**Pallet stacker crane for one storage aisle**

**Who and why**
- An integrator is fitting out one customer's pallet store and needs an automatic storage and retrieval crane for it. It plans longer aisles later with the same crane.
- Volume: 20 a year.

**Load**
- 1,000 kg on 1,000 × 1,200 pallets (EN 13698-2), the 1,200 side across the aisle.
- Loads up to 1,100 along the aisle, 1,200 across, 1,400 high.

**Racks and building (fixed)**
- Racks on both sides. Stored pallets face each other 1,800 apart; keep 75 clear of them on each side.
- Each pallet rests on two load rails, 920 clear between them, with 250 free beneath and free depth to 2,400 from the aisle's centre.
- Load rails at 900 to 8,150 above the floor.
- Flat slab, with 12.4 m available between end stops. The racks' top ties, undersides at 10,042, may carry aisle fittings.

**Performance**
- At least 6 m of working travel here; 100 m/min travel speed for the longer aisles.
- 40 single store or fetch cycles an hour to the farthest cell, two shifts.
- Running into an end at full speed must not derail or topple it. The load must not fall if a rope or chain fails.

**Site**
- Indoor and dusty: IP54 for electrical equipment.
- 400 V three-phase, 15 kW.
- Crane and aisle fittings together under 7 t.
- EN 528; safe climbing access to the top to ISO 14122.

**Cost**
- Works cost below €70,000, without tooling that 20 a year can't repay.

**Maker**
- A materials-handling works with machine, sheet-metal, welding and paint shops and electrical assembly. Foundries, forges, gear cutters, heat treaters, moulders, extruders and electronics firms are within reach.

The designer's answer:

**What the aisle asks for**

The hard case is a pallet held out into the rack. Its centre then lies 1,500 from the aisle's centre, so 9.81 kN makes 14.7 kN m sideways. I allow 2.8 more for whatever holds it out there, 17.5 in all. The second case is a buffer stop at full speed. I allow 6.15 t for the laden crane at 2 m/s, which is 12.3 kJ. Over a 200 mm buffer stroke that is about 62 kN, or 10 m/s² on everything aboard.

**One rail below, one above**

Two floor rails would have to resist the sideways moment within a narrow track. One floor rail with a light guide rail under the top ties does it with 17.5 kN m / 9.8 m = 1.8 kN at the top. The floor rail is ASCE 60, clipped down every 750. The top rail is 25.4 × 101.6 flat bar between polyurethane rollers.

**One mast, built as a truss**

A second mast would relieve the overhung load, but it adds another 9 m column to weld and align. The cost aim rules it out.

The single mast has two uprights of 101.6 × 152.4 × 7.94 tube and a 203.2 square backbone 950 away, joined by ties and diagonals. Together they have about 11,000 mm² of steel and a second moment near 2.3 × 10⁹ mm⁴ along the aisle. A 400 mm square box of the same area has about 0.28 × 10⁹. The lowest bay has no diagonal, because the hoist drum sits there.

**Getting down to 900**

If the carriage came down on top of the base, 427 of base, 152 of arm and 292 of fork would put the tines at 871 with no clearance or buffer. So the arms come down beside a shallow girder, their inner faces 448 from its centre. The girder is 257 high. At rest, 45 kN at the mast gives 41 kN m, or 30 MPa. A buffer stop is harder on it: I estimate 180 kN m, or 130 MPa, to be tested.

**Travel**

Two 400 mm flangeless wheels stand 3,750 apart, and rollers on the rail head steer them. A 5.5 kW motor through 15:1 gives 121 m/min and about 510 N m at the wheel. Accelerating 6.15 t at 0.3 m/s² takes 370 N m; with rolling and rotor losses I estimate 480. That margin is thin, but the inverter allows double for short spells.

The 55 N m brake gives 4.1 kN, so stopping from 2 m/s takes 3.0 m, if the one driven wheel grips: its least load is to be worked out. Slow-down flags begin 3,350 before the buffers. Claws under the rail head keep the crane down in a buffer stop.

**Lift**

The drum and motor sit low, within reach of the floor. Two 10 mm ropes in 2:1 reeving carry the 1,140 kg carriage and its load with 5.2 kN in each fall. Direct reeving would double that and call for thicker rope and larger sheaves. The drum needs 21.0 kN / 2 × 0.2 m = 2,100 N m plus losses; 7.5 kW through 50:1 gives 2,320 at 18 m/min.

The rope anchors hang on springs and force sensors, which detect overload and slack. An overspeed governor trips at 0.45 m/s and sets two safety clamps rated at 2,500 kg together.

**Guiding the carriage**

With the forks out, two edge rollers 610 apart take 17.5 / 0.61 = 29 kN each. In the 1,540 top bay this bends an upright locally to at most 98 MPa. The rollers are 220 in diameter with 52 wide treads, which bridge the 28 mm countersinks in the guide bars. Over a countersink only 21 of tread bears, at about 680 MPa, so the bars are C45 rather than S355; wear there is to be tested. Eight smaller rollers hold the bars' faces. All are set by eccentrics.

With the forks' own weight, one arm can carry 24 kN at 950 from its post. That is 23 kN m, or about 100 MPa in 152.4 × 9.53 tube.

**Forks that reach 1,500**

A two-stage fork 1,570 long would keep only 70 engaged at full reach. Three stages keep 820 in each joint. Pinions drive the middle slides, and an idler rolling on a fixed rack moves each tine twice as far. One cross shaft keeps both forks together.

At full reach the outermost frame rollers carry 5.9 kN each, about 860 MPa of contact pressure. S355 would yield under that, so slides and tines are tempered 42CrMo4 with runways milled from the solid. Bending in a slide is only about 45 MPa.

**Made from stock**

At 20 a year the structure is sawn tube, flat bar and laser-cut plate in S355 (the bolted claws in S690), welded and then painted. That needs no tooling beyond drilling jigs. Seats that must align, for the wheels' bearings and the drum's shaft, are cut after welding. Wheels and drum share one turned bearing cartridge, so six are alike in each crane.

Shafts and pins are turned, gears hobbed. The wheels are sand cast from one simple pattern, then turned and hardened on the tread. The cabinet is laser-cut, folded sheet. Gearmotors, bearings, buffers, safety gear, switchgear and sensors are bought.

**Power and cables**

An enclosed conductor line feeds the crane from above. Six 14 mm cables reach the carriage round a guided pulley of 150 radius. A free loop would swing toward the racks. A safety relay drops two contactors, which cuts all drives and applies all brakes.

**Assembly and service**

Floor rail first, then base, mast, ladder, carriage lowered over the guide bars, head, cabinet, top rail and ropes. Shims under the feet plumb the mast. A wheel rolls out along the rail once the crane is jacked up and the housing's bolted nose and the bearing cartridges are off (on the driven wheel the gearmotor too), and face rollers come off sideways on their blocks. The ladder has over 200 of toe room behind every rung, and a safety line runs up in front of it. The cables behind the two lowest rungs keep close to the backbone, since 190 from the mast's middle they would leave only 130. The stay lies 70 above the ladder's top on two tall lugs; right behind the top rung it would leave 27.

**Check against the brief**

- Payload 1,000 kg: met at rest, about 100 MPa in tube that yields at 355; fork sag to be tested.
- Two shifts: not shown. Weld fatigue in arms, posts and mast, and the life of ropes and drives, have to be calculated.
- Load size: met. It passes the head by 60, and the conductor line by 106 at the upper limit switch, or 46 where the upper buffer is first touched. How far the buffer then gives must be kept below that, and is still to be calculated.
- Load rails: 880 over the tines in 920 leaves 20 a side. Whether that covers rack, stopping and sway errors has to be worked out.
- Levels: met, tines from 824 to 8,254 between limit switches.
- Aisle clearance: met, 90 each side against 75.
- Free space in the rack: depth met, height close. Slides hang 164 below the tine tops, which enter 66 under the load rails' tops. That takes 230 of the 250, so sag and tilt need a sum. Tips reach 2,285, or 2,315 at the hard stops, of 2,400.
- Top ties: met. The crane's top is at 10,000; the guide rail meets the ties.
- Travel: met, 6.69 m between limits.
- Speed: met for longer aisles, 121 m/min. In this aisle it peaks near 85.
- Cycles: about 70 s to the farthest cell, or 51 an hour; to be tested.
- End collision: 16 kJ buffers against 12.3 kJ. A claw may see 65 kN, about 320 MPa in its hook; to be tested. S355 yields near 345, a margin of 1.08, and crane practice asks 1.1 even in a collision, so the claws are cut from S690 plate, which gives 690 / 320 = 2.2. Only friction holds the pallet against 10 m/s²; stops for it aren't in the model yet.
- Falling load: clamps rated above the 2,140 kg laden carriage; to be tested.
- IP54: specified for cabinet, boxes and motors, to be tested. Missed by conductor line and braking resistor, which are only finger-safe. The resistor must give way to an IP54 one of the same rating. Lowering 40 pallets an hour from the top can give it 21.0 kN × 7.25 m × 40 / 3,600 s = 1.7 kW, which a closed housing has to shed above the cabinet's electronics and within reach of the ladder: its size, place and guard are to be worked out. The line's slot has to stay open for the collector: will the buyer accept finger-safe there, or pay for a cable chain?
- Supply: not shown. Travel and forks never run together, so 13 kW at the shafts draws about 14.8 kW; the 24 V supply adds up to 0.24, and overload more. The inverters need a joint power limit that keeps the total under 15; to be tested.
- Mass: estimated at 5.3 t with rails; to be weighed. Drives and buffers are sized for a heavier crane.
- EN 528 and ISO 14122: toe room met, 206 at the tightest rung against 200; the rest to be assessed.
- Cost: not costed; a priced parts list has to show it below €70,000. Single mast, stock sections and shared cartridges serve it.

The weld to watch is where the carriage's cross beam laps each post with one wall only. Diaphragms inside the beam and ground weld toes help, but its fatigue life is to be tested.

**Open points**

The model that follows doesn't show these yet:
- Braking resistor: to be settled before the first crane is wired.
- Conductor line: waits for the buyer's answer.
- Pallet stops: to be laid out before release.

design.py (build123d, millimetres) builds the pieces and their assembly, and ends with product, the parts list, where each made piece names the folder of its shop programs. Its other words: bodies: what moves as one, the first standing still; joins: how the copies of a body hold; joints: a tree, each at 0 in the pose drawn; after: joints that move first; holds_by: the pair that keeps a setting, or hand, or load; lifts_off: kept on by its weight, or free to be pulled out; stops: copies that meet at the end of a range; couples: gears, screws, belts and cables; springs: their two ends; cables: drawn only; order: each copy with the way it comes from, and how far; show: about six seconds of the product at work; stands: false if it is held, hung or bolted down; mounted: what a wall, door or bench holds; carries: the load of its use; yearly: how many are made in a year; spec: the ratings, loads, sizes and flows of such a product; drives: what moves each axis; tools: tool points with their payload; unit: two parts of one bought reducer or screw; tolerances: datums, sizes and fits that matter, by piece. Part 1 of 5:

FILE: design.py
"""Aisle-bound pallet stacker crane for 1,000 kg: three-chord mast, rope hoist, two geared telescopic forks.

x runs across the aisle, y along it, z up; the origin lies on the floor between the mast's two uprights.
"""
import math
from collections import namedtuple
from functools import cache

from build123d import *


X, Y, Z = Vector(1, 0, 0), Vector(0, 1, 0), Vector(0, 0, 1)
BOTH = (-1, 1)
CUT = Mode.SUBTRACT

# Stock, in the shop's inch sizes
T2, T3, T5, T6, T8, T10, T13, T16, T19, T25 = 1.9, 3.04, 4.76, 6.35, 7.94, 9.53, 12.7, 15.88, 19.05, 25.4
SMALL_TUBE, ARM_TUBE, TIE_TUBE, BEAM_TUBE = 50.8, 76.2, 101.6, 152.4
LEAD_IN = 0.8
VENT_D = 6  # lets the air out of welded tubes
PITCH = {3: 0.5, 4: 0.7, 5: 0.8, 6: 1, 8: 1.25, 10: 1.5, 12: 1.75, 16: 2, 20: 2.5}
SINK_D, SINK_DROP = 28, 0.56  # countersink for ISO 10642 M12, and how far the head lies under the face
SMALL_SINK_D, SMALL_SINK_DROP = 14, 0.28  # the same for M6
SHIM = T2  # nominal; each shim is picked from the sheets of 0.3 to 3.4 when wheels and mast are aligned

# Floor rail ASCE 60, and what else is fixed in the aisle
AISLE_L, RAIL_L = 12400, 12000  # one length of floor rail between the end stops, and of top rail and conductor line
RAIL_H, RAIL_FOOT, RAIL_HEAD, RAIL_WEB, RAIL_PAD = 108, 108, 60.325, 12.3, 7
RAIL_TOP = T25 + RAIL_PAD + RAIL_H
CLIP_PITCH, CLIP_PAIRS, CLIP_X = 750, 16, 76
CLIP_W, CLIP_H, CLIP_NOSE, CLIP_HEEL, CLIP_SLOPE = 50.8, 38.1, 38, 34, 20
CLIP_STEP_X, CLIP_STEP_H, CLIP_HOLE = 21.8, 19, 22
SOLE_ANCHORS = [(s * CLIP_X, s * 55) for s in BOTH]  # for the slab's M16 anchors
TOP_RAIL_T, TOP_RAIL_H, TOP_RAIL_Z = 25.4, 101.6, 9940
CONDUCTOR_X, CONDUCTOR_Z = 420, 9760

# Base and wheel housings
DRIVE_Y, WHEELBASE = -1550, 3750
MID_Y = DRIVE_Y + WHEELBASE / 2
WHEEL_D, TREAD_W, WHEEL_HUB_W = 400, 80, 90
FLATTENING = 0.04  # of tread and rail under the crane's weight
AXLE_Z = RAIL_TOP + WHEEL_D / 2 - FLATTENING
HOUSING_W, HOUSING_LOW, HOUSING_TOP = 340, 215, 640
NOSE, TAIL = 330, 350  # from the axle to the housing's two ends
NOSE_LOW = 151
NOSE_BAR_W, NOSE_BAR_L, NOSE_BAR_Z, NOSE_BOLTS = 38.1, 230, 515, [(0, -85), (0, 0), (0, 85)]  # the nose is bolted on, so that the wheel can roll out
NOSE_BAR_X = HOUSING_W / 2 - T19 - NOSE_BAR_W / 2
BASE_LOW, FOOT_TOP = 170, 480  # a shallow girder, which the carriage straddles
BASE_TOP = FOOT_TOP - 2 * T25 - SHIM
BASE_L = WHEELBASE - 2 * (TAIL + SHIM + T25)
WEB_GAP, WEB_H = 300, BASE_TOP - BASE_LOW - 2 * T16
JOINT_W, JOINT_H, JOINT_Z = 480, 290, 300
JOINT_BOLTS = [(s * 205, z) for s in BOTH for z in (-70, 15, 100)]
JOINT_DOWELS = [(s * 205, -118) for s in BOTH]
BUFFER_Z = 460
BUFFER_L, BUFFER_STROKE = 500, 200
BUFFER_BOLTS = [(s * 50, t * 50) for s in BOTH for t in BOTH]
CLAW_BOLTS = [(100, 225), (100, 345)]
SWEEPER_BOLT = (45, 195)
TRAVEL = (AISLE_L - WHEELBASE) / 2 - NOSE - BUFFER_L
TORQUE_TUBE, TORQUE_REACH, TORQUE_Z = 76.2, 665, 600
GUSSET_Y = 75  # under the uprights' walls
CARRIAGE_BEAM_Y = (345, 1675)
BULKHEAD_Y = (-950, -GUSSET_Y, GUSSET_Y, CARRIAGE_BEAM_Y[0])
LASER_X, LASER_Y, LASER_Z, LASER_SIZE = 540, DRIVE_Y - 200, 280, (150, 160, 160)
LIMIT_X, LIMIT_REACH, FLAG_X, FLAG_H, FLAG_L, SWITCH_L = 440, 36, 420, 252, 360, 60
LIMIT_TRAVEL = TRAVEL - 150  # here the limit flag begins; it covers its switch to the end of the buffer's stroke
SLOW_FLAG_L, SLOW_FLAG_H, SLOW_FLAG_W = 3200, 101.6, 50.8  # it begins 3,350 before the buffer; from 2 m/s the brake needs 300 to close and 3,000 to stop the laden crane
SLOW_X, SLOW_Z = FLAG_X - LIMIT_REACH - 4, 75

# Shafts and bearing cartridges, alike on both wheels and the drum
SEAT_D, KEYED_SEAT_D, JOURNAL_D, STUB_D = 90, 95, 80, 60
SHRINK, JOURNAL_FIT = 0.09, 0.035  # H7/s6 in hubs, which go on hot; n6 in bearings
BEARING_D, BEARING_W, BEARING_SET = 140, 40, 7  # the bearing lies 7 behind the cartridge's flange
BEARING_FLOAT = 3  # each way, for the width of a welded housing; two locating rings fill it at one of each shaft's bearings
CARTRIDGE_D, CARTRIDGE_L, CARTRIDGE_FLANGE = 170, 60, 20
RETAINER_D, RETAINER_T, RETAINER_DEPTH = 143.6, 2.5, BEARING_SET + BEARING_W + BEARING_FLOAT  # groove of a snap ring SB 140
CARTRIDGE_BOLTS = [(s * 75, t * 75) for s in BOTH for t in BOTH]
Key = namedtuple("Key", "w h sunk length")  # DIN 6885 A
STUB_KEY, DRUM_KEY, FORK_KEY = Key(18, 11, 7, 160), Key(25, 14, 9, 63), Key(10, 8, 5, 100)

# Helical-bevel brake gearmotors with hollow shafts; sizes from the output's axis
Gearmotor = namedtuple("Gearmotor", "bore key width back front height offset motor_d motor_l lug lug_offset eye")
TORQUE_PIN_D = 30
TRAVEL_UNIT = Gearmotor(STUB_D, STUB_KEY, 240, 125, 220, 320, -55, 250, 360, 190, -85, TORQUE_PIN_D)
HOIST_UNIT = Gearmotor(STUB_D, STUB_KEY, 240, 150, 260, 300, 0, 260, 420, 230, 0, TORQUE_PIN_D)
FORK_UNIT = Gearmotor(35, FORK_KEY, 150, 80, 130, 160, 0, 160, 180, 130, 0, 17.5)
TRAVEL_UNIT_X = -440
HUB_PROUD, LUG_T, BOSS_L = 5, 40, 40

# Guide rollers: eccentric track rollers, in pairs on a plate at the floor rail, and each on a bolted block on carriage and head
ROLLER_D, TOP_ROLLER_D, ROLLER_X, ECCENTRIC_D = 90, 125, 75.25, 35
ROLLER_PLATE_L, ROLLER_PLATE_W, ROLLER_PLATE_T = 228.6, 101.6, 31.75
BLOCK_L, BLOCK_W, BLOCK_H, BLOCK_SLOT, BLOCK_BOLTS = 200, 73.025, 60.325, 104, [(0, -76), (0, 76)]

# Mast
UPRIGHT_X, UPRIGHT_W, MAST_TOP = 260, 101.6, 9430
UPRIGHT_D = 152.4  # the cross members bear close to its side walls
UPRIGHT_L = (MAST_TOP - FOOT_TOP) / 2  # two butt-welded lengths
MAST_IN, MAST_OUT = UPRIGHT_X - UPRIGHT_W / 2, UPRIGHT_X + UPRIGHT_W / 2
BACKBONE_W, BACKBONE_TOP = 203.2, 7960
BACKBONE_Y = -950
BACKBONE_L = (BACKBONE_TOP - FOOT_TOP) / 2  # two butt-welded lengths
CROSS_H, CROSS_Z = 127, [1540 + 1270 * k for k in range(6)]
TIE_L = -BACKBONE_Y - BACKBONE_W / 2 - TIE_TUBE / 2
STRUT_ANGLE, DIAGONAL_ANGLE, DIAGONAL_WALL = 20, 28, 3.175
DIAGONAL_L = (CROSS_Z[1] - CROSS_Z[0] - CROSS_H) / math.cos(math.radians(DIAGONAL_ANGLE))
STRUT_RISE = MAST_TOP - BACKBONE_TOP - T13
STRUT_L, STRUT_Y = STRUT_RISE / math.cos(math.radians(STRUT_ANGLE)), BACKBONE_Y + STRUT_RISE * math.tan(math.radians(STRUT_ANGLE))
STRIP_T, STRIP_W, GUIDE_W, GUIDE_T = 15.875, 63.5, 57.15, 60.325
GUIDE_Z, GUIDE_L = FOOT_TOP + 20, 4420
GUIDE_OUT = MAST_OUT + STRIP_T + GUIDE_W
GUIDE_SCREWS = [110 + 700 * k for k in range(7)]
GUIDE_PINS = [GUIDE_L / 2 + s * z for s in BOTH for z in (760, 2160)]  # they take the face rollers' 14 kN in shear
FOOT_SIZE, FOOT_BOLTS = (800, 290), [(s * x, t * 112) for s in BOTH for t in BOTH for x in (230, 340)]
FOOT_DOWELS = [(s * 100, 105) for s in BOTH]
HEEL_SIZE, HEEL_BOLTS = (340, 340), [(s * 135, t * 135) for s in BOTH for t in BOTH]
CAP_L, CAP_BOLTS = 220, [(s * 24, t * 90) for s in BOTH for t in BOTH]  # the carriage's yoke is lowered past the caps
STRUT_BOLTS = [(s * 80, t * 40) for s in BOTH for t in BOTH]
CONDUIT_D, CONDUIT_WALL, CONDUIT_L, CONDUIT_X, CONDUIT_Z, STRAP_REACH = 41.275, 1.6, 6000, 184, 2600, 40
CONDUIT_Y = -(TIE_TUBE + CONDUIT_D) / 2
JUNCTION_Y, JUNCTION_Z, JUNCTION_BOLTS = -20, {-1: 9250, 1: 9170}, [(0, -115), (0, 115)]
MODEM_X, MODEM_Y, MODEM_Z, MODEM_SIZE = -235, -990, 2620, (190, 120, 200)
SENSOR_BOLTS = [(-50, 0), (50, 0)]
LIFT_LASER_BOLTS = [(-100, 0), (100, 0)]

# Ladder, edge on beside the backbone
LADDER_X, LADDER_Y, LADDER_Z, LADDER_L = 335, -1000, 350, 4350  # in line with the guide bar, with over 200 of toe room to ISO 14122-4
STILE_W, STILE_T, RUNG_D, RUNG_L, RUNG_FIRST, RUNG_PITCH, RUNGS = 38.1, 12.7, 19.05, 400, 145, 290, 15
LADDER_BRACKET_Z, LADDER_BRACKET_REACH = (1270, 3420, 4570, 6720, 7540), 103
LADDER_LUG_Z, LADDER_LUG_H = (*LADDER_BRACKET_Z, 8920), 50
STAY_LUG_H = 225  # puts the stay above the stiles, clear of a foot on the top rung
LADDER_STAY_Z, LADDER_STAY_L = LADDER_LUG_Z[-1] - LADDER_LUG_H / 2 + STAY_LUG_H + TIE_TUBE / 2, 1160  # holds the ladder's top, above the backbone
STILE_HOLES = sorted({(z - LADDER_Z) % LADDER_L for z in LADDER_LUG_Z})  # both butt-welded lengths are drilled alike
LADDER_OUT = RUNG_L / 2 + STILE_T + T6
LINE_ARM_X, LINE_REACH, LINE_ARM_Z = WEB_GAP / 2 + T10, 215, (330, LADDER_STAY_Z + (TIE_TUBE + ARM_TUBE) / 2)  # the climber's safety line

# Head, sheaves and hoist
HEAD_Z, HEAD_TOP, CHEEK_GAP = MAST_TOP + 2 * T19, 9900, 210
HEAD_NEAR, HEAD_FAR = -500, 450
SHELF_Y = (-320, HEAD_FAR + BLOCK_L / 2)
CHEEK_OUT = CHEEK_GAP / 2 + T13
ROPE_D, ROPE_X, SHEAVE_R = 10, 70, 140
SHEAVE_D, SHEAVE_ROOT, SHEAVE_FLANK = 300, 5.3, 22.5  # groove to DIN 15061
HEAD_SHEAVE_Y, HEAD_SHEAVE_Z = -50, 9735
CARRIAGE_SHEAVE_Y, CARRIAGE_SHEAVE_Z = HEAD_SHEAVE_Y + 2 * SHEAVE_R, 6880
ANCHOR_Y, SOCKET_L = CARRIAGE_SHEAVE_Y + SHEAVE_R, 190
ANCHOR_SPRING_D, ANCHOR_WIRE, ANCHOR_COILS, ANCHOR_FREE, ANCHOR_FITTED = 66, 12, 9, 206, 187  # 149 N/mm: 187 long under the empty carriage, 171 under the laden
LOAD_CELL_H, SPRING_SEAT_T, SPRING_SEAT_L, ANCHOR_NUT_H = 25, 8, 80, 18
ANCHOR_NUT_Z = T25 + LOAD_CELL_H + 2 * SPRING_SEAT_T + ANCHOR_FITTED
ANCHOR_DROP, ANCHOR_RISE = ANCHOR_FITTED - 2 * SPRING_SEAT_L, 18
PIN_D, PIN_GRIP, HUB_BEARING_D, HUB_BEARING_W, HUB_W = 50, 237, 80, 40, 30
SNAP_BORE, SNAP_D, SNAP_T = 77.8, 84.6, 2  # snap rings WRE 80 on the bearing's outer ring
SPACER_D, SPACER_PLAY = 60.325, 0.6
KEEPER_D, KEEPER_R = 19.05, 162  # bars that keep a slack rope in its groove
DRUM_Y, DRUM_Z, DRUM_R, DRUM_L = -550, FOOT_TOP + 320, 200, 490
DRUM_D, DRUM_BORE, DRUM_HUB_D, DRUM_HUB_L, DRUM_HUB_X = 397, 368.3, 130, 75, 155
DISC_SEAT_D, DISC_X = 374, DRUM_HUB_X + 30
GROOVE_PITCH, GROOVE_TIP, GROOVE_ANGLE, GROOVE_FROM, GROOVE_RELIEF = 12, 5.8, 60, 54, 20
ROPE_END_R, ROPE_CLAMP_BOLTS = 215, [(0, -20), (0, 20)]
HOIST_OUT = 300
LIFT_DOWN, LIFT_UP = 5450, 2100
CUSHION_D, CUSHION_L, LOW_CUSHION_L, CUSHION_X, CUSHION_PAD_D, CUSHION_PAD_L = 100, 190, 100, 260, 101.6, 50.8
BUFFER_STUB_L = 165
GOVERNOR_X, GOVERNOR_Y, GOVERNOR_R, GOVERNOR_RISE = -185, -35, 100, 220
GOVERNOR_Z = HEAD_Z + TIE_TUBE + T13
GOVERNOR_BOLTS, TENSIONER_BOLTS = [(-105, 5), (-105, 65)], [(50, -60), (50, 60)]
TOW_BOLTS = [(240, 9700), (280, 9700)]

# Carriage
CARRIAGE_Z, POST_H, POST_IN, POST_W = 5760, 1370, 448, BEAM_TUBE
POST_D = 226
POST_X, POST_OUT, POST_TOP = POST_IN + POST_W / 2, POST_IN + POST_W, CARRIAGE_Z + POST_H
FACE_ROLLER_Z, SIDE_ROLLER_Z = (6060, 6670), (6260, 6870)
SIDE_ROLLER_D, SIDE_ROLLER_X = 220, 494
SIDE_ROLLER_W, SIDE_ROLLER_FILLET = 52, 2  # the tread bridges the countersinks in the guide bar's edge
THROW, PIN_HEAD_D, PIN_TAIL_D, PIN_PLAY = 2, 60, 44, 0.3  # the eccentric pins that set the side rollers
PIN_HEAD, PIN_SEAT, PIN_TAIL = -125, 102, 111  # where each part ends, from the roller's middle
PIN_Z = tuple(z + THROW for z in SIDE_ROLLER_Z)
PIN_LOCK_Y, PIN_LOCK_L = -78, 110  # bolts in the posts' sides, which lock the eccentric pins
ARM_L, ARM_Z = 1650, CARRIAGE_Z + 10
ARM_TOP, BEAM_TOP, BEAM_L = ARM_Z + BEAM_TUBE, ARM_Z + 2 * BEAM_TUBE, 2 * POST_OUT
BUFFER_STUB_TOP = ARM_TOP - LIFT_DOWN - LOW_CUSHION_L - CUSHION_PAD_L
YOKE_Y, YOKE_TOP, YOKE_L = (POST_D + BEAM_TUBE) / 2, 6615, 1180
YOKE_DIAPHRAGM_X = (POST_IN + T13 / 2, YOKE_L / 2 - 1.5 * T6)  # over the post's inner plate, and a bead's width inside the tube's end
YOKE_DIAPHRAGM_PLAY = 1  # it slides into the raw tube, and is tacked against the floor and the lapped wall
ANCHOR_Z = POST_TOP + LIFT_UP + CUSHION_L + CUSHION_PAD_L
FEELER_X, FEELER_Y, FEELER_Z = 785, 100, (6760, 7080)
LIFT_LIMIT_X, LIFT_LIMIT_Y, VANE_Z, VANE_L = 150, 54, 6520, 150
OVERRUN = 60  # from the lift's limit switches to its buffers; the brake needs 45
LIFT_LIMIT_Z = (VANE_Z - LIFT_DOWN + OVERRUN, VANE_Z + VANE_L + LIFT_UP - OVERRUN)
CLAMP_Z, CLAMP_BOLTS = 7060, [(s * 80, t * 50) for s in BOTH for t in BOTH]
TRIP_Y, TRIP_W, TRIP_L, CAM_X = 130, 19.05, 710, 362
TRIP_SWING, CAM_THROW, CAM_START, CAM_W, CAM_REST = 18, 10, -106, 28, 62  # a wedge of 1 in 10
CAM_JOURNAL_D, CAM_JOURNAL_L, CAM_WEB = 45, 76, 8
CLAMP_FLANGE, CLAMP_W, CLAMP_H, JAW_GAP = 18, 126, 150, 1.5
FLOAT_SPRING_Z, FLOAT_SPRING_L = 30, 25
DECK_Y, DECK_W = 1215, 130
LIFT_LASER_X, LIFT_LASER_Z = 230, 230  # beside the base, under the deck
BOX_W, BOX_H, BOX_D, BOX_Y = 500, 480, 140, CARRIAGE_BEAM_Y[0] - 70  # the carriage's control box
BOX_BOLTS = [(s * 200, t * 45) for s in BOTH for t in BOTH]
LID_SCREWS = [(s * (BOX_W / 2 - 12), t * (BOX_H / 2 - 12)) for s in BOTH for t in BOTH]
BOX_PORTS, PORT_DEPTH = (205, 180, 155, 130, 105), 45
BOARD_W, BOARD_H, BOARD_T, BOARD_LIFT = 160, 80, 1.6, 15
BOARD_SCREWS = [(x, t * 35) for x in (-75, 0, 75) for t in BOTH]
BOARD_INPUT_X, BOARD_OUTPUT_X = (15, 30, 45, 60), 36
IO_Y, IO_SCREWS = -150, [(-90, 0), (90, 0)]

# Travelling cables, their pulley and its track
LOOP_X, LOOP_R, LOOP_Z = -660, 150, 3490
LOOP_ARM_Y, LOOP_ARM_L = -1000, 625
TRACK_Z, TRACK_L, TRACK_W, TRACK_PITCH = 700, 2880, 140, 80
TRACK_WINDOW, TRACK_RIB_T, TRACK_RIB_H = 100, T8, 15.875  # the ribs lie behind the track
TRACK_FIXED = (120, 1720, 1800)  # heights of the bolted bands in one length
LOOP_ARM_Z = [TRACK_Z + TRACK_FIXED[0], TRACK_Z + TRACK_FIXED[1], TRACK_Z + TRACK_L + TRACK_FIXED[2]]
TRACK_BOLTS = [(-20, 0), (20, 0)]
TRACK_FACE = LOOP_ARM_Y + ARM_TUBE / 2 + T19 + T6
STRAND_OFF, STRAND_X, STRAND_D = 25, range(-45, 46, 18), 14  # fork motor, brake, encoder, 24 V, bus and earth, each bent at ten diameters
LOOP_Y = TRACK_FACE + STRAND_OFF + LOOP_R
OUTRIGGER_Y, OUTRIGGER_Z, OUTRIGGER_L = LOOP_Y + LOOP_R + STRAND_OFF, 6470, 600
SHOE_GAP, SHOE_T, SHOE_H, SHOE_BACK, SHOE_FRONT, SHOE_SLOT, SHOE_SLOT_DEPTH = 120, 20, 120, LOOP_R + 42, 30, 7.4, 10.5
LOOP_AXLE_D, SHOE_HOLE, LOOP_BOX_L = 25, 16, 140

# Forks
FORK_L, FORK_H, FORK_W, LIP_H = 1570, 260, 160, 48
LOAD_Y, FORK_SPAN = 1060, 720  # a load 1,100 wide passes the head by 60; the tines lie under the pallet's outer skids
FORK_Y = [LOAD_Y + s * FORK_SPAN / 2 for s in BOTH]
FORK_TOP = ARM_TOP + T19 + T13 + FORK_H
STROKE = 1500  # sets a pallet 1,200 deep down 90 clear of the carriage's sensors
REACH = STROKE + 30  # to the hard stops
MODULE, PINION_TEETH, IDLER_TEETH, BACKLASH, ROOT_FILLET = 4, 25, 18, 0.2, 1.9
FOLLOWER_D, FOLLOWER_X, GLIDE_X = 35, (-750, -20, 20, 750), (-680, -70, 70, 680)
RUNWAY_W, RUNWAY_H, RUNWAY_GAP, STAGE_GAP = 19.05, 12.7, 35.4, 20.55
TINE_W, TINE_H, SLIDE_T, SLIDE_H, SLIDE_TOP, RACK_H = 25.4, 76.2, 15.875, 152.4, -12, 31.75
SLIDE_IN = TINE_W / 2 + STAGE_GAP
FRAME_IN = SLIDE_IN + SLIDE_T + STAGE_GAP
FRAME_OUT, FRAME_TOP = FRAME_IN + T13, -52
UPPER_TRACK = -T6 - RUNWAY_H - RUNWAY_GAP / 2
IDLER_Z = -T6 - TINE_H + MODULE - MODULE * IDLER_TEETH / 2
RACK_TOP = IDLER_Z - MODULE * IDLER_TEETH / 2 + MODULE
SHAFT_Z = SLIDE_TOP - SLIDE_H + MODULE - MODULE * PINION_TEETH / 2
STOP_Z, STOP_H, STOP_LUG_X, STOP_LUG_L, STOP_BLOCK_L = -68, 25.4, 100, 30, 40  # a lug on each side of the slide meets a block on the frame, one for each way
STOP_X = STOP_LUG_X - (REACH + STOP_LUG_L + STOP_BLOCK_L) / 2
TINE_SCREWS = [(x, 0) for x in range(-700, 701, 200)]
TOOLING_D, TINE_TOOLING = 6.6, [(x, 19) for x in (-740, -400, 400, 740)]  # holes by which a piece is screwed down for milling
STAY_D, STAY_X, CARRIER_W, CARRIER_X = 31, (-600, -250, 250, 600), 31.75, (-700, -300, 300, 700)
CARRIER_Z = RACK_TOP - RACK_H - CARRIER_W / 2
PINION_IN, PINION_HUB_L, PINION_FACE, PINION_HUB_D, PINION_PIN, IDLER_FACE = 8, 22, 22, 55, 11, 25
IDLER_BUSH_BORE, IDLER_BUSH_D, IDLER_L = 20, 26, 66  # the sintered bush's bore is H7 once pressed in
IDLER_PIN_D = 19.84  # its seats are reamed 25/32 inch, so that the pin is tight in them and free in the bush
FORK_SHAFT_L, CENTRE_REACH = FORK_SPAN + 254, 15
SLOT_EYE_Z, LOAD_EYE_Y, LOAD_EYE_Z = FORK_TOP - 40, LOAD_Y - 20, 5860  # sensors between the arms: into the racks, and up at the pallet
FLANGE_BOLTS, INSERT_D, SET_SCREW_Z = [(-65, 0), (65, 0)], 55, 37.5
FORK_BOLTS = [(s * 35, t * 110) for s in BOTH for t in BOTH]

# Cabinet; heights count from its underside
CABINET_W, CABINET_H = 1150, 1780
CABINET_D, CABINET_BACK = 420, -1455
CABINET_Y, CABINET_FRONT = CABINET_BACK - CABINET_D / 2, CABINET_BACK - CABINET_D
BEARER_Y, BEARER_L, BEARER_W, BEARER_H = 130, 1100, 31.75, 50.8
CABINET_Z = HOUSING_TOP + T10 + BEARER_H
RETURN, DOOR_D, DOOR_GAP, SHEET_R = 30, 13, 2, 2
SEAL_W, SEAL_T, SEAL_WALL = 20, DOOR_D + DOOR_GAP - T2 + 0.3, 1.5
TONGUE_T = 8
DOOR_TUBE, DOOR_STILE_X, DOOR_RAIL_L, DOOR_RAIL_Z = (19.05, 38.1), 435, 925, 790  # the frame inside the door
LATCH_L, CAM_DEPTH = 18, DOOR_D + DOOR_GAP + T2 + T3
SPINDLE_END = 0.2 - CAM_DEPTH - TONGUE_T
DOOR_Y = CABINET_FRONT - DOOR_GAP - DOOR_D
CABINET_BOLTS = [(s * 480, t * BEARER_Y) for s in BOTH for t in BOTH]
RESISTOR_Y = 100
RESISTOR_BOLTS = [(s * 270, RESISTOR_Y) for s in BOTH]
HINGE_X, HINGE_Y, HINGE_Z = -CABINET_W / 2 - 10, CABINET_FRONT + 6, (200, 890, 1580)
DOOR_SWING = 110
HANDLE, HANDLE_LEAN, ISOLATOR, DISPLAY = (465, 900), 20, (-185, 880), (20, 970)
BUTTONS, STOP_BUTTON, KEY_SWITCH, PILOT_LAMPS = [(20, 825), (105, 825)], (190, 825), (20, 740), [(405, 960), (520, 1590)]
PANEL_HOLE = 22.5  # IEC 60947-5-1
DISPLAY_SCREWS = [(s * 70, t * 40) for s in BOTH for t in BOTH]
NAME_PLATE, NOTICES = (-15, 1610), [(370, 1400), (370, 1045), (370, 135)]
SIGNAL_Z, FAN_Z, FAN_SCREWS = 1700, 1300, [(s * 95, t * 95) for s in BOTH for t in BOTH]
PANEL_Z, PANEL_STAND, PANEL_BOLTS = 1000, 25, [(s * 480, t * 680) for s in BOTH for t in BOTH]
PANEL_Y = CABINET_BACK - PANEL_STAND - T3
GLAND_Y, GLAND_Z, POWER_D, SIGNAL_D = CABINET_BACK + T2 + T5, 150, 16, 8
STAND_D, DEVICE_H, INVERTER_H = 19.05, 90, 330
POWER_GLANDS = {"travel": -400, "hoist": -260, "forks": -120, "resistor": 240, "supply": 320}
SIGNAL_GLANDS = {"travel": -330, "hoist": -190, "carriage": -65, "fork encoder": -15, "modem": 35, "lift laser": 190, "lift limit": 140, "earth": 90, "head": 280, "slow": 365, "limit": 405, "laser": 445}
SHELL_EARTH, DOOR_EARTH = (-440, 230), (-330, 200)
DOOR_LOOP_X, DOOR_LOOP_DROP, DOOR_LOOP_DEPTH, DOOR_LOOP_PITCH = (-500, -400), 240, 125, 15  # the slack that lets the door swing open
TERMINAL_ROW, POWER_ROW, CONTROL_ROW, INVERTER_ROW = 380, 640, 920, 1440
RAIL_SCREW_X = (-470, 470)
INVERTER_X, INVERTER_SCREWS = {"travel": -360, "hoist": -120, "forks": 120}, [(0, -180), (0, 180)]
BREAKER_X, CONTROL_BREAKER_X, CONTACTOR_X, FEED_BLOCK_X = 380, 445, (270, 170), 30
CONTROLLER_X, SAFETY_RELAY_X, SUPPLY_X, BRAKE_RELAY_X = -100, 220, 380, (-340, -290, -240)


# ---------------------------------------------------------------- sketches and features that many pieces share
def outline(points, plane=Plane.XY):
    """A polygon; a third number rounds that corner, or chamfers it if it is negative."""
    turn = sum(a[0] * b[1] - a[1] * b[0] for a, b in zip(points, [*points[1:], points[0]]))
    with BuildSketch(plane) as sketch:
        Polygon(*[p[:2] for p in (points if turn > 0 else points[::-1])], align=None)
        for u, v, size in [p for p in points if len(p) == 3]:
            corner = sketch.vertices().sort_by_distance((u, v, 0))[0]
            fillet(corner, size) if size > 0 else chamfer(corner, -size)
    return sketch.sketch


def mirrored(half):
    """The corners of a symmetric outline, from those of its right half."""
    return [*half, *[(-p[0], *p[1:]) for p in reversed(half)]]


def half_section(*points):
    """What is revolved about z, from (diameter, z) corners."""
    return outline([(p[0] / 2, *p[1:]) for p in points], Plane.XZ)


def panel(w, h, r=3, at=(0, 0), plane=Plane.XY):
    with BuildSketch(plane) as sketch:
        with Locations(at):
            RectangleRounded(w, h, r) if r else Rectangle(w, h)
    return sketch.sketch


def tube_section(w, h, wall):
    with BuildSketch() as sketch:
        RectangleRounded(w, h, 2 * wall)
        RectangleRounded(w - 2 * wall, h - 2 * wall, wall, mode=CUT)
    return sketch.sketch


def channel_section(w, h, t, r, plane=Plane.YZ):
    """A sheet with both edges bent up."""
    with BuildSketch(plane) as sketch:
        with Locations((0, h)):
            RectangleRounded(w, 2 * h, r + t)
            RectangleRounded(w - 2 * t, 2 * h - 2 * t, r, mode=CUT)
            Rectangle(w, h, align=(Align.CENTER, Align.MIN), mode=CUT)
    return sketch.sketch


def gear_section(teeth):
    """Involute teeth of 20 degrees, the first on +x."""
    pitch_r = MODULE * teeth / 2
    base_r, root_r, tip_r = pitch_r * math.cos(math.radians(20)), pitch_r - 1.25 * MODULE, pitch_r + MODULE

    def involute(r):
        return math.tan(math.acos(base_r / r)) - math.acos(base_r / r)

    def point(r, tooth, s):
        half = (math.pi * MODULE / 2 - BACKLASH) / (2 * pitch_r) + involute(pitch_r) - involute(max(r, base_r))
        return Vector(r, 0).rotate(Axis.Z, 360 * tooth / teeth + s * math.degrees(half))

    with BuildSketch() as sketch:
        with BuildLine():
            for tooth in range(teeth):
                for s in BOTH:
                    Line(point(root_r, tooth, s), point(base_r, tooth, s))
                    Spline(*[point(base_r + (tip_r - base_r) * share, tooth, s) for share in (0, 0.25, 0.6, 1)])
                Line(point(tip_r, tooth, -1), point(tip_r, tooth, 1))
                Line(point(root_r, tooth, 1), point(root_r, tooth + 1, -1))
        make_face()
        fillet(sketch.vertices().filter_by(lambda v: Vector(v).length < root_r + 0.01), ROOT_FILLET)
    return sketch.sketch


def rack_gaps():
    """The tooth gaps along a fork bar whose tips lie on z = 0; one gap is in the middle."""
    step, lean = math.pi * MODULE, 1.25 * MODULE * math.tan(math.radians(20))
    half = step / 4 + BACKLASH / 2
    gap, count = mirrored([(half + lean, -0.25 * MODULE), (half - lean, 2.25 * MODULE)]), round(FORK_L / 2 / step)
    comb = [(u - k * step, v) for k in range(-count, count + 1) for u, v in gap]
    return outline([*comb, (comb[-1][0], -MODULE), (comb[0][0], -MODULE)], Plane.XZ)


def block(x0, x1, y0, y1, z0, z1, r=0, mode=Mode.ADD):
    extrude(panel(x1 - x0, y1 - y0, r, ((x0 + x1) / 2, (y0 + y1) / 2), Plane.XY.offset(z0)), z1 - z0, mode=mode)


def rod(d, length, at=(0, 0, 0), way=Z, mode=Mode.ADD):
    with Locations(Plane(at, z_dir=way)):
        Cylinder(d / 2, length, align=(Align.CENTER, Align.CENTER, Align.MIN), mode=mode)


def hexagon(flats, z0, z1, mode=Mode.ADD):
    with BuildSketch(Plane.XY.offset(z0)) as sketch:
        RegularPolygon(flats / 2, 6, major_radius=False)
    extrude(sketch.sketch, z1 - z0, mode=mode)


def holes(d, points=((0, 0),), about=(0, 0)):
    """Through holes along z."""
    with Locations(*[(about[0] + u, about[1] + v) for u, v in points]):
        Hole(d / 2)


def blind_thread(d, depth, at, way):
    """A tapped hole, with the run-out and point of its drill."""
    core = round(d - PITCH[d] + 0.01, 1)
    floor = depth + 2 * PITCH[d]
    section = half_section((0, 0), (d, 0), (d, depth), (core, depth), (core, floor), (0, floor + 0.3 * core))
    revolve(Plane(at, z_dir=way) * section, Axis(at, way), mode=CUT)


def keyseat(key, d, z):
    """A closed seat on the +y side of a shaft along z."""
    with BuildSketch(Plane((0, d / 2 - key.sunk, z), x_dir=Z, z_dir=Y)) as sketch:
        SlotOverall(key.length, key.w)
    extrude(sketch.sketch, key.h, mode=CUT)


def keyway_top(key, d):
    return d / 2 - key.sunk + key.h + 0.4


def keyway(key, d, z0, z1):
    block(-key.w / 2, key.w / 2, 0, keyway_top(key, d), z0, z1, mode=CUT)


def tube(w, h, wall, length):
    """A vented length of hollow section along z."""
    with BuildPart() as part:
        extrude(tube_section(w, h, wall), length)
        rod(VENT_D, wall, (0, h / 2, length / 2), -Y, CUT)
    return part.part


def leaning_tube(w, wall, length, angle):
    """A vented square tube whose ends lie level when it leans by this angle."""
    with BuildPart() as part:
        extrude(tube_section(w, w, wall), length, both=True)
        level = Z.rotate(Axis.X, angle)
        split(bisect_by=Plane((0, 0, -length / 2), z_dir=level), keep=Keep.TOP)
        split(bisect_by=Plane((0, 0, length / 2), z_dir=level), keep=Keep.BOTTOM)
        rod(VENT_D, wall, (0, w / 2, 0), -Y, CUT)
    return part.part


def plate(w, h, t, *patterns, r=3):
    """A rectangular plate with patterns of holes, each (diameter, centres)."""
    with BuildPart() as part:
        extrude(panel(w, h, r), t)
        for d, points in patterns:
            holes(d, points)
    return part.part


def ring(bore, d, length, z=0):
    with BuildPart() as part:
        rod(d, length, (0, 0, z))
        holes(bore)
    return part.part


# ---------------------------------------------------------------- aisle
def make_sole_plate():
    return plate(220, 160, T25, (20, [(s * CLIP_X, 0) for s in BOTH]), (18, SOLE_ANCHORS))


def make_rail_clip():
    """Its nose bears on the foot of the ASCE 60 rail."""
    shoulder = CLIP_HEEL - CLIP_H * math.tan(math.radians(CLIP_SLOPE))
    with BuildPart() as part:
        extrude(outline([(-CLIP_NOSE, 0), (CLIP_HEEL, 0), (shoulder, CLIP_H), (-CLIP_NOSE, CLIP_H)], Plane.XZ), CLIP_W / 2, both=True)
        block(-CLIP_NOSE, -CLIP_STEP_X, -CLIP_W, CLIP_W, 0, CLIP_STEP_H, mode=CUT)
        holes(CLIP_HOLE)
    return part.part


def make_top_rail():
    with BuildPart() as part:
        extrude(panel(TOP_RAIL_T, TOP_RAIL_H, 0), RAIL_L / 2)
        for k in range(4):  # for the hangers on the racks' top ties
            rod(13.5, TOP_RAIL_T, (TOP_RAIL_T / 2, 34, CLIP_PITCH * (2 * k + 1)), -X, CUT)
    return part.part


def make_stop_foot():
    return plate(300, 420, T25, (22, [(s * 115, t * 160) for s in BOTH for t in BOTH]))


def make_stop_face():
    return plate(180, 540, T19)


def make_stop_rib():
    with BuildPart() as part:
        extrude(outline([(0, 0, -12), (380, 0), (380, 30), (40, 520), (0, 520)]), T13)
    return part.part


def make_limit_flag():
    with BuildPart() as part:
        extrude(channel_section(FLAG_H, 40, T5, T5), FLAG_L / 2, both=True)
        for s in BOTH:  # for the slab's M8 anchors
            rod(9, T5, (s * 110, -FLAG_H / 2, 27), Y, CUT)
    return part.part


def make_slowdown_flag():
    with BuildPart() as part:
        extrude(outline([(0, 0), (SLOW_FLAG_W, 0), (SLOW_FLAG_W, T5), (T5, T5), (T5, SLOW_FLAG_H), (0, SLOW_FLAG_H)]), SLOW_FLAG_L / 2, both=True)
        for z in (-1500, -500, 500, 1500):  # for the slab's M8 anchors
            rod(9, T5, (30, 0, z), Y, CUT)
    return part.part


def make_base_web():
    return plate(BASE_L, WEB_H, T10, (20, [(0, 0)]), r=0)


def make_base_flange():
    return plate(BASE_L, HOUSING_W, T16, r=0)


def make_bulkhead():
    with BuildPart() as part:
        extrude(outline(mirrored([(WEB_GAP / 2, -WEB_H / 2, -15), (WEB_GAP / 2, WEB_H / 2, -15)])), T10)
        extrude(panel(160, 110, 40), T10, mode=CUT)
    return part.part


def make_base_end():
    return plate(JOINT_W, JOINT_H, T25, (20, JOINT_BOLTS), (16, JOINT_DOWELS), r=20)


def make_housing_shim():
    """One under each row of bolts; 0.1 of difference between them steers the wheel by 0.25 mrad."""
    return plate(70, JOINT_H - 10, SHIM, (22, [(0, v) for u, v in JOINT_BOLTS if u > 0]), (18, [(0, JOINT_DOWELS[0][1])]), r=15)


def make_mast_shim():
    """One under each upright; they plumb the mast across the aisle."""
    with BuildPart() as part:
        block(130, FOOT_SIZE[0] / 2, -FOOT_SIZE[1] / 2, FOOT_SIZE[1] / 2, 0, SHIM, 20)
        holes(24, [(u, v) for u, v in FOOT_BOLTS if u > 0])
    return part.part


def make_backbone_shim():
    """Plumbs the mast along the aisle."""
    return plate(*HEEL_SIZE, SHIM, (24, HEEL_BOLTS), (160, [(0, 0)]), r=20)


def make_mast_seat():
    return plate(*FOOT_SIZE, T25, (20, FOOT_BOLTS), (16, FOOT_DOWELS), (180, [(0, 0)]), r=20)


def make_backbone_seat():
    return plate(*HEEL_SIZE, T25, (20, HEEL_BOLTS), (160, [(0, 0)]), r=20)


def make_seat_gusset():
    reach, lip = FOOT_SIZE[0] / 2 - WEB_GAP / 2 - T10 - 10, (HOUSING_W - WEB_GAP) / 2 - T10 + 10
    with BuildPart() as part:
        extrude(outline([(0, -228), (90, -228), (reach, -90), (reach, 0), (lip, 0), (lip, -30, 5), (0, -30)]), T10)
    return part.part


def make_hoist_bed():
    return plate(2 * HOIST_OUT + 30, 380, T25, (220, [(0, 0)]), r=15)


def cartridge_seat(way, bore):
    """The bore for a cartridge, its four threads, and the slot that lets the shaft in, at this angle."""
    holes(bore)
    holes(16, CARTRIDGE_BOLTS)
    extrude(panel(NOSE, SEAT_D + 4, 0, (NOSE / 2, 0)).rotate(Axis.Z, way), T19, mode=CUT)


def make_hoist_cheek():
    with BuildPart() as part:
        extrude(outline(mirrored([(175, BASE_TOP + T25 - DRUM_Z), (125, 125, 25)])), T19)
        cartridge_seat(90, CARTRIDGE_D + 0.3)
    return part.part


def make_torque_boss():
    with BuildPart() as part:
        revolve(half_section((16, 0), (50, 0, -1), (50, BOSS_L, -1), (16, BOSS_L)), Axis.Z)
    return part.part


def make_torque_pin():
    """Stays 1 inside the rubber bush of a gearmotor's torque arm, so that the end washer clamps."""
    d, end = TORQUE_PIN_D - 0.1, BOSS_L + LUG_T - 1
    with BuildPart() as part:
        revolve(half_section((0, 0), (50, 0, -1), (50, BOSS_L, -1), (d, BOSS_L), (d, end, -1), (0, end)), Axis.Z)
        blind_thread(16, 23, (0, 0, end), -Z)
    return part.part


def make_cushion_pad():
    with BuildPart() as part:
        rod(CUSHION_PAD_D, CUSHION_PAD_L)
        blind_thread(12, 24, (0, 0, CUSHION_PAD_L), -Z)
    return part.part


def make_buffer_stub():
    return tube(BEAM_TUBE, TIE_TUBE, T6, BUFFER_STUB_L)


def make_laser_pad():
    return plate(240, 2 * (LIFT_LASER_X - WEB_GAP / 2 - T10), T13, (8, LIFT_LASER_BOLTS))


# ---------------------------------------------------------------- wheel housings
def housing_side(bore):
    with BuildPart() as part:
        block(T19 - NOSE, TAIL - T19, HOUSING_LOW - AXLE_Z, HOUSING_TOP - AXLE_Z, 0, T19)
        cartridge_seat(180, bore)
    return part.part


def make_housing_side():
    """Its seat is cut in line with the other side's after welding; with the nose off and the crane jacked up by 2, the wheel rolls out along the slot."""
    return housing_side(CARTRIDGE_D + 0.1)


def make_nose_bar():
    return plate(NOSE_BAR_W, NOSE_BAR_L, NOSE_BAR_W, (16, NOSE_BOLTS), r=0)


def make_housing_flange():
    with BuildPart() as part:
        extrude(outline(mirrored([(JOINT_W / 2, -JOINT_H / 2, 20), (JOINT_W / 2, JOINT_H / 2), (HOUSING_W / 2 + 15, HOUSING_TOP + 20 - JOINT_Z, 20)])), T19)
        extrude(panel(200, 300, 40, (0, 110)), T19, mode=CUT)
        holes(22, JOINT_BOLTS)
        holes(16, JOINT_DOWELS)
    return part.part


def make_housing_top():
    with BuildPart() as part:
        block(-HOUSING_W / 2 + 8, HOUSING_W / 2 - 8, T19 + 2 - NOSE, TAIL - T19, 0, T10)
        extrude(panel(140, 140, 20, (0, 220)), T10, mode=CUT)  # to look at the tread
    return part.part


def make_nose_plate():
    with BuildPart() as part:
        extrude(outline(mirrored([(HOUSING_W / 2, NOSE_LOW - AXLE_Z, -40), (HOUSING_W / 2, HOUSING_TOP - AXLE_Z)])), T19)
        holes(12, BUFFER_BOLTS, (0, BUFFER_Z - AXLE_Z))
        holes(20, [(s * u, v - AXLE_Z) for s in BOTH for u, v in CLAW_BOLTS])
        for s in BOTH:
            holes(17.5, NOSE_BOLTS, (s * NOSE_BAR_X, NOSE_BAR_Z - AXLE_Z))
    return part.part


def make_claw_plate():
    """A foot guard whose hook reaches under the rail's head, and holds the 65 kN of a buffer stop from full speed; its origin is on the floor under the rail."""
    with BuildPart() as part:
        extrude(outline([(14, 68, 3), (50, 68), (56, 82, 5), (150, 82, 8), (150, 30, 8), (410, 30, 15), (340, 385, 15), (4, 385), (4, 150), (36, 150, 5), (36, 112, 5), (14, 106, 3)]), T25)
        holes(22, CLAW_BOLTS)
        holes(8, [SWEEPER_BOLT])
    return part.part


def make_roller_plate():
    with BuildPart() as part:
        extrude(panel(ROLLER_PLATE_L, ROLLER_PLATE_W, 0), ROLLER_PLATE_T)
        with Locations(*[(s * ROLLER_X, 0, ROLLER_PLATE_T) for s in BOTH]):
            CounterSinkHole(ECCENTRIC_D / 2, ECCENTRIC_D / 2 + LEAD_IN, counter_sink_angle=90)  # H7 for the collar of an NUKRE 90
    return part.part


def make_roller_block():
    """A bridge over the roller's nut; it comes off sideways with its roller."""
    with BuildPart() as part:
        extrude(panel(BLOCK_W, BLOCK_L, 0, plane=Plane.XY.offset(ROLLER_PLATE_T)), -BLOCK_H)
        extrude(panel(BLOCK_W, BLOCK_SLOT, 0), -BLOCK_H, mode=CUT)
        with Locations((0, 0, ROLLER_PLATE_T)):
            CounterSinkHole(ECCENTRIC_D / 2, ECCENTRIC_D / 2 + LEAD_IN, counter_sink_angle=90)  # H7 for the collar of an NUKRE 90
        holes(16, BLOCK_BOLTS)
    return part.part


def block_seats(v, bolt_hole, key_hole):
    """Holes at the bolts of a pair of roller blocks, and for the keys that turn their eccentrics from behind."""
    for s in BOTH:
        holes(bolt_hole, BLOCK_BOLTS, (s * ROLLER_X, v))
        holes(key_hole, [(s * ROLLER_X, v)])


def wheel_section(stock=0):
    """Hub, web and rim; with stock, as it is cast."""
    hub, rim, edge = WHEEL_HUB_W / 2, TREAD_W / 2, 4 if stock else -1.5
    half = [(0, hub + stock) if stock else (SEAT_D, hub, edge), (160 - stock, hub + stock), (185, 20, 12), (310, 20, 12), (330 + stock, rim + stock), (WHEEL_D + 2 * stock, rim + stock, edge)]
    parting = [(WHEEL_D + 2 * stock + 3, 0)] if stock else []
    return half_section(*half, *parting, *[(p[0], -p[1], *p[2:]) for p in reversed(half)])


def make_wheel():
    with BuildPart() as part:
        revolve(wheel_section(), Axis.Z)
    return part.part


def shaft_section(out, seats, stub=None):
    """A shaft for two cartridges whose flanges lie at +-out, with hub seats (diameter, from, to) that step down from a collar, and a stub for a gearmotor."""
    shoulder, end = out - BEARING_SET - BEARING_W, out + CARTRIDGE_FLANGE + 6
    relief, journal, collar, stop = SEAT_D - 1, JOURNAL_D + JOURNAL_FIT, seats[0][0] + 10, seats[0][1]
    points = [(0, -end), (journal, -end, -2), (journal, -shoulder), (relief, -shoulder), (relief, stop - 10), (collar, stop - 10, -1)]
    for d, low, high in seats:
        points += [(points[-1][0], low), (d + SHRINK, low), (d + SHRINK, high), (d - 1, high + 3)]
    points += [(relief, shoulder), (journal, shoulder), (journal, end, -2)]
    if stub is None:
        return half_section(*points, (0, end))
    return half_section(*points, (75, end), (75, stub[0]), (STUB_D - 0.02, stub[0]), (STUB_D - 0.02, stub[1], -1.5), (0, stub[1]))


def stub_of(unit, face):
    """From the shoulder to the end, which stays 2 inside the hollow shaft so that the end washer clamps."""
    return face - HUB_PROUD, face + unit.width + HUB_PROUD - 2


def make_idle_axle():
    with BuildPart() as part:
        revolve(shaft_section(HOUSING_W / 2, [(SEAT_D, -WHEEL_HUB_W / 2, WHEEL_HUB_W / 2)]), Axis.Z)
    return part.part


def make_drive_axle():
    stub = stub_of(TRAVEL_UNIT, -TRAVEL_UNIT_X)
    with BuildPart() as part:
        revolve(shaft_section(HOUSING_W / 2, [(SEAT_D, -WHEEL_HUB_W / 2, WHEEL_HUB_W / 2)], stub), Axis.Z)
        keyseat(STUB_KEY, STUB_D, sum(stub) / 2)
        blind_thread(16, 32, (0, 0, stub[1]), -Z)
    return part.part


def make_cartridge():
    """H7 seats for a spherical roller bearing 22216 and a lip seal 80 x 100 x 10."""
    groove = (-RETAINER_DEPTH, -RETAINER_DEPTH - RETAINER_T - 0.15)
    with BuildPart() as part:
        revolve(half_section((BEARING_D, -CARTRIDGE_L, -1), (CARTRIDGE_D, -CARTRIDGE_L, -1), (CARTRIDGE_D, 0), (250, 0, -1), (250, CARTRIDGE_FLANGE, -2),
                             (100, CARTRIDGE_FLANGE, -1), (100, CARTRIDGE_FLANGE - 10), (86, CARTRIDGE_FLANGE - 10), (86, 0), (126, 0), (126, BEARING_FLOAT - BEARING_SET),
                             (BEARING_D, BEARING_FLOAT - BEARING_SET), (BEARING_D, groove[0]), (RETAINER_D, groove[0]), (RETAINER_D, groove[1]), (BEARING_D, groove[1])), Axis.Z)
        holes(17.5, CARTRIDGE_BOLTS)
    return part.part


def make_end_washer():
    return ring(17.5, 80, T10)


def make_torque_beam():
    return tube(TORQUE_TUBE, TORQUE_TUBE, T6, TORQUE_REACH - HOUSING_W / 2)


def make_torque_hanger():
    with BuildPart() as part:
        extrude(outline(mirrored([(36, -36, 20), (36, 30), (25, TORQUE_Z - TORQUE_TUBE / 2 - AXLE_Z + TRAVEL_UNIT.lug_offset)])), T25)
    return part.part


def make_laser_bracket():
    with BuildPart() as part:
        block(HOUSING_W / 2 - LASER_X, 80, -60, 60, 0, T13, 3)
        holes(9, SENSOR_BOLTS)
        holes(18, [(LIMIT_X - LASER_X, 0)])
    return part.part


def make_switch_hanger():
    with BuildPart() as part:
        extrude(outline(mirrored([(25, -25, 8), (40, LASER_Z - SLOW_Z)])), T13)
        holes(18)
    return part.part


def make_cabinet_bearer():
    with BuildPart() as part:
        Box(BEARER_W, BEARER_H, BEARER_L)
        for u, v in CABINET_BOLTS[::2]:
            blind_thread(12, 26, (0, BEARER_H / 2, u), -Y)
    return part.part


# ---------------------------------------------------------------- mast
def make_mast_foot():
    tensioner = [(GOVERNOR_X + u, GOVERNOR_Y + v) for u, v in TENSIONER_BOLTS]
    return plate(*FOOT_SIZE, T25, (22, FOOT_BOLTS), (16, FOOT_DOWELS), (10, tensioner), (180, [(0, 0)]), r=20)


def make_backbone_foot():
    return plate(*HEEL_SIZE, T25, (24, HEEL_BOLTS), (160, [(0, 0)]), r=20)


def make_upright():
    return tube(UPRIGHT_W, UPRIGHT_D, T8, UPRIGHT_L)


def make_backbone():
    return tube(BACKBONE_W, BACKBONE_W, T5, BACKBONE_L)


def make_cross_member():
    with BuildPart() as part:
        extrude(tube_section(TIE_TUBE, CROSS_H, T6), MAST_IN, both=True)
        rod(VENT_D + 1, T6, (0, -CROSS_H / 2, 0), Y, CUT)
        rod(6, T6, (-TIE_TUBE / 2, 0, CONDUIT_X - STRAP_REACH), X, CUT)  # M6 for the conduit's strap
    return part.part


def make_mast_tie():
    return tube(TIE_TUBE, CROSS_H, T5, TIE_L)


def make_backbone_cap():
    return plate(BACKBONE_W, BACKBONE_W, T13, r=2 * T5)


def make_mast_diagonal():
    return leaning_tube(ARM_TUBE, DIAGONAL_WALL, DIAGONAL_L, DIAGONAL_ANGLE)


def make_strut():
    return leaning_tube(TIE_TUBE, T5, STRUT_L, STRUT_ANGLE)


def make_strut_cap():
    return plate(2 * CHEEK_OUT, 150, T19, (17.5, STRUT_BOLTS))


def make_upright_cap():
    return plate(UPRIGHT_W, CAP_L, T19, (16, CAP_BOLTS), r=2 * T6)


def make_guide_strip():
    with BuildPart() as part:
        extrude(panel(STRIP_T, STRIP_W, 0), GUIDE_L)
        for z in GUIDE_SCREWS:
            rod(12, STRIP_T, (STRIP_T / 2, 0, z), -X, CUT)
        for z in GUIDE_PINS:
            rod(10, STRIP_T, (STRIP_T / 2, 0, z), -X, CUT)
    return part.part


def make_guide_bar():
    with BuildPart() as part:
        extrude(panel(GUIDE_W, GUIDE_T, 0), GUIDE_L)
        with Locations(*[Plane((GUIDE_W / 2, 0, z), z_dir=X) for z in GUIDE_SCREWS]):
            CounterSinkHole(6.75, SINK_D / 2, counter_sink_angle=90)
        for z in GUIDE_PINS:
            rod(10, GUIDE_W, (GUIDE_W / 2, 0, z), -X, CUT)
    return part.part

def make_conduit():
    return ring(CONDUIT_D - 2 * CONDUIT_WALL, CONDUIT_D, CONDUIT_L)


def make_junction_pad():
    return plate(70, 290, T13, (8, JUNCTION_BOLTS))


def make_limit_bracket():
    reach = MAST_IN - LIFT_LIMIT_X
    with BuildPart() as part:
        extrude(outline([(reach, -50), (reach, 50), (-28, 25, 8), (-28, -25, 8)]), T13)
        holes(18)
    return part.part


def make_modem_shelf():
    with BuildPart() as part:
        block(-105, -MODEM_X - BACKBONE_W / 2, -50, 50, 0, T13, 3)
        holes(9, SENSOR_BOLTS)
    return part.part


def make_ladder_stile():
    with BuildPart() as part:
        extrude(panel(STILE_W, STILE_T, 0), LADDER_L)
        for z in STILE_HOLES:
            rod(10, STILE_T, (0, STILE_T / 2, z), -Y, CUT)
    return part.part


def make_ladder_rung():
    with BuildPart() as part:
        rod(RUNG_D, RUNG_L)
    return part.part


def make_line_arm():
    with BuildPart() as part:
        extrude(tube_section(ARM_TUBE, ARM_TUBE, T5), LINE_REACH + 30)
        rod(9, ARM_TUBE, (0, ARM_TUBE / 2, LINE_REACH), -Y, CUT)  # the line, between a swaged stop above and its tensioner below
    return part.part


def make_ladder_bracket():
    with BuildPart() as part:
        extrude(channel_section(2 * (LADDER_OUT + T5), LADDER_BRACKET_REACH, T5, 6), 75, both=True)
    return part.part


def make_ladder_lug():
    with BuildPart() as part:
        block(-180, 20, -LADDER_LUG_H / 2, LADDER_LUG_H / 2, 0, T6, 5)
        holes(12)
    return part.part


def make_stay_lug():
    """Stands outside the stile, and carries the ladder's top from the stay."""
    with BuildPart() as part:
        block(-115, 20, -LADDER_LUG_H / 2, STAY_LUG_H - LADDER_LUG_H / 2, 0, T6, 5)
        holes(12)
    return part.part


def make_ladder_stay():
    return tube(ARM_TUBE, TIE_TUBE, T5, LADDER_STAY_L)


def make_loop_arm():
    return tube(ARM_TUBE, ARM_TUBE, T5, LOOP_ARM_L)


def make_track_block():
    return plate(90, 56, T19, (8, TRACK_BOLTS))


def make_cable_track():
    with BuildPart() as part:
        with BuildSketch():
            Rectangle(TRACK_L, TRACK_W, align=(Align.MIN, Align.CENTER))
            with Locations(*[(TRACK_PITCH * k, 0) for k in range(1, TRACK_L // TRACK_PITCH)]):
                RectangleRounded(48, TRACK_WINDOW, 8, mode=CUT)
        extrude(amount=T6)
        holes(9, [(z, u) for z in TRACK_FIXED for u, v in TRACK_BOLTS])
    return part.part


def make_track_rib():
    return plate(TRACK_RIB_T, TRACK_RIB_H, TRACK_L, r=0)


def make_loop_shoe():
    slot = -LOOP_R - STRAND_OFF - T6 / 2
    with BuildPart() as part:
        block(-SHOE_BACK, SHOE_FRONT, -SHOE_H / 2, SHOE_H / 2, 0, SHOE_T)
        block(slot - SHOE_SLOT / 2, slot + SHOE_SLOT / 2, -SHOE_H, SHOE_H, 0, SHOE_SLOT_DEPTH, mode=CUT)
        holes(SHOE_HOLE)
    return part.part


def tapped_bar(thread, depth, *half):
    """A turned bar with a thread in each end, from the (diameter, z) corners of its upper half."""
    end = half[-1][1]
    with BuildPart() as part:
        revolve(half_section((0, -end), *[(p[0], -p[1], *p[2:]) for p in reversed(half)], *half, (0, end)), Axis.Z)
        for s in BOTH:
            blind_thread(thread, depth, (0, 0, s * end), -s * Z)
    return part.part


def make_loop_axle():
    """Its spigots pass through the shoes, so that the bolts seat on steel."""
    spigot = SHOE_HOLE - 0.2
    return tapped_bar(10, 22, (LOOP_AXLE_D - 0.3, SHOE_GAP / 2, -0.8), (spigot, SHOE_GAP / 2), (spigot, SHOE_GAP / 2 + SHOE_T, -0.5))


def make_loop_pulley():
    """A groove for each cable."""
    half, tread, rim, groove = SHOE_GAP / 2 - 0.5, 2 * LOOP_R - STRAND_D, 2 * LOOP_R + STRAND_D, STRAND_D / 2 + 0.5
    grooves = [point for z in STRAND_X for point in ((rim, z - groove), (tread, z - groove), (tread, z + groove), (rim, z + groove))]
    with BuildPart() as part:
        revolve(half_section((LOOP_AXLE_D, -half), (rim, -half, -1), *grooves, (rim, half, -1), (LOOP_AXLE_D, half)), Axis.Z)
    return part.part


# ---------------------------------------------------------------- hoist drum, sheaves and head
def make_drum_barrel():
    """Right-hand grooves on one half and left-hand on the other, each running out into a relief."""
    root, half = DRUM_R - ROPE_D / 2, GROOVE_TIP / 2
    depth = DRUM_D / 2 - root + 0.2
    mouth = half + depth * math.tan(math.radians(GROOVE_ANGLE / 2))
    with BuildPart() as turn:
        section = outline([(root, -half), (root + depth, -mouth), (root + depth, mouth), (root, half)], Plane.XZ)
        sweep(section, Edge.make_helix(GROOVE_PITCH, GROOVE_PITCH, root), is_frenet=True)
    relief = (GROOVE_FROM - GROOVE_RELIEF / 2, GROOVE_FROM + GROOVE_RELIEF / 2)
    with BuildPart() as part:
        revolve(half_section((DRUM_BORE, 0), (DRUM_D, 0), (DRUM_D, relief[0]), (2 * root - 1, relief[0]), (2 * root - 1, relief[1]), (DRUM_D, relief[1]),
                             (DRUM_D, DRUM_L / 2), (DISC_SEAT_D, DRUM_L / 2), (DISC_SEAT_D, DISC_X), (DRUM_BORE, DISC_X)), Axis.Z)
        for z in range(GROOVE_FROM, DRUM_L // 2 + GROOVE_PITCH // 2, GROOVE_PITCH):
            add(Pos(0, 0, z) * turn.part, clean=False, mode=CUT)
        mirror(about=Plane.XY)
    return part.part


def make_drum_disc():
    with BuildPart() as part:
        rod(DISC_SEAT_D - 0.5, T13)
        holes(DRUM_HUB_D + 0.3)
        with PolarLocations(125, 6):
            Hole(30)
    return part.part


def make_drum_flange():
    with BuildPart() as part:
        rod(2 * DRUM_R + 70, T10)
        holes(DRUM_BORE + 10)
        holes(8, ROPE_CLAMP_BOLTS, (ROPE_END_R, 0))
        for s in BOTH:  # the rope's end comes through one of these
            extrude(panel(14, 50, 6, (DRUM_R + 6, 0)).rotate(Axis.Z, s * 22), T10, mode=CUT)
    return part.part


def hub_section(bore):
    return half_section((bore, 0, -1), (DRUM_HUB_D, 0, -1), (DRUM_HUB_D, DRUM_HUB_L, -1), (bore, DRUM_HUB_L, -1))


def make_drum_hub():
    """The larger of the drum's two hubs, which are bored in line after welding; its key carries the torque."""
    with BuildPart() as part:
        revolve(hub_section(KEYED_SEAT_D), Axis.Z)
        block(0, keyway_top(DRUM_KEY, KEYED_SEAT_D), -DRUM_KEY.w / 2, DRUM_KEY.w / 2, 0, DRUM_HUB_L, mode=CUT)
    return part.part


def make_plain_drum_hub():
    with BuildPart() as part:
        revolve(hub_section(SEAT_D), Axis.Z)
    return part.part


def make_drum_shaft():
    """Each hub meets its seat only on the last 75 of the way."""
    stub, end = stub_of(HOIST_UNIT, HOIST_OUT + BOSS_L), DRUM_HUB_X + DRUM_HUB_L
    with BuildPart() as part:
        revolve(shaft_section(HOIST_OUT, [(KEYED_SEAT_D, -end, -DRUM_HUB_X), (SEAT_D, DRUM_HUB_X - 5, end)], stub), Axis.Z)
        keyseat(STUB_KEY, STUB_D, sum(stub) / 2)
        keyseat(DRUM_KEY, KEYED_SEAT_D, -DRUM_HUB_X - DRUM_HUB_L / 2)
        blind_thread(16, 32, (0, 0, stub[1]), -Z)
    return part.part
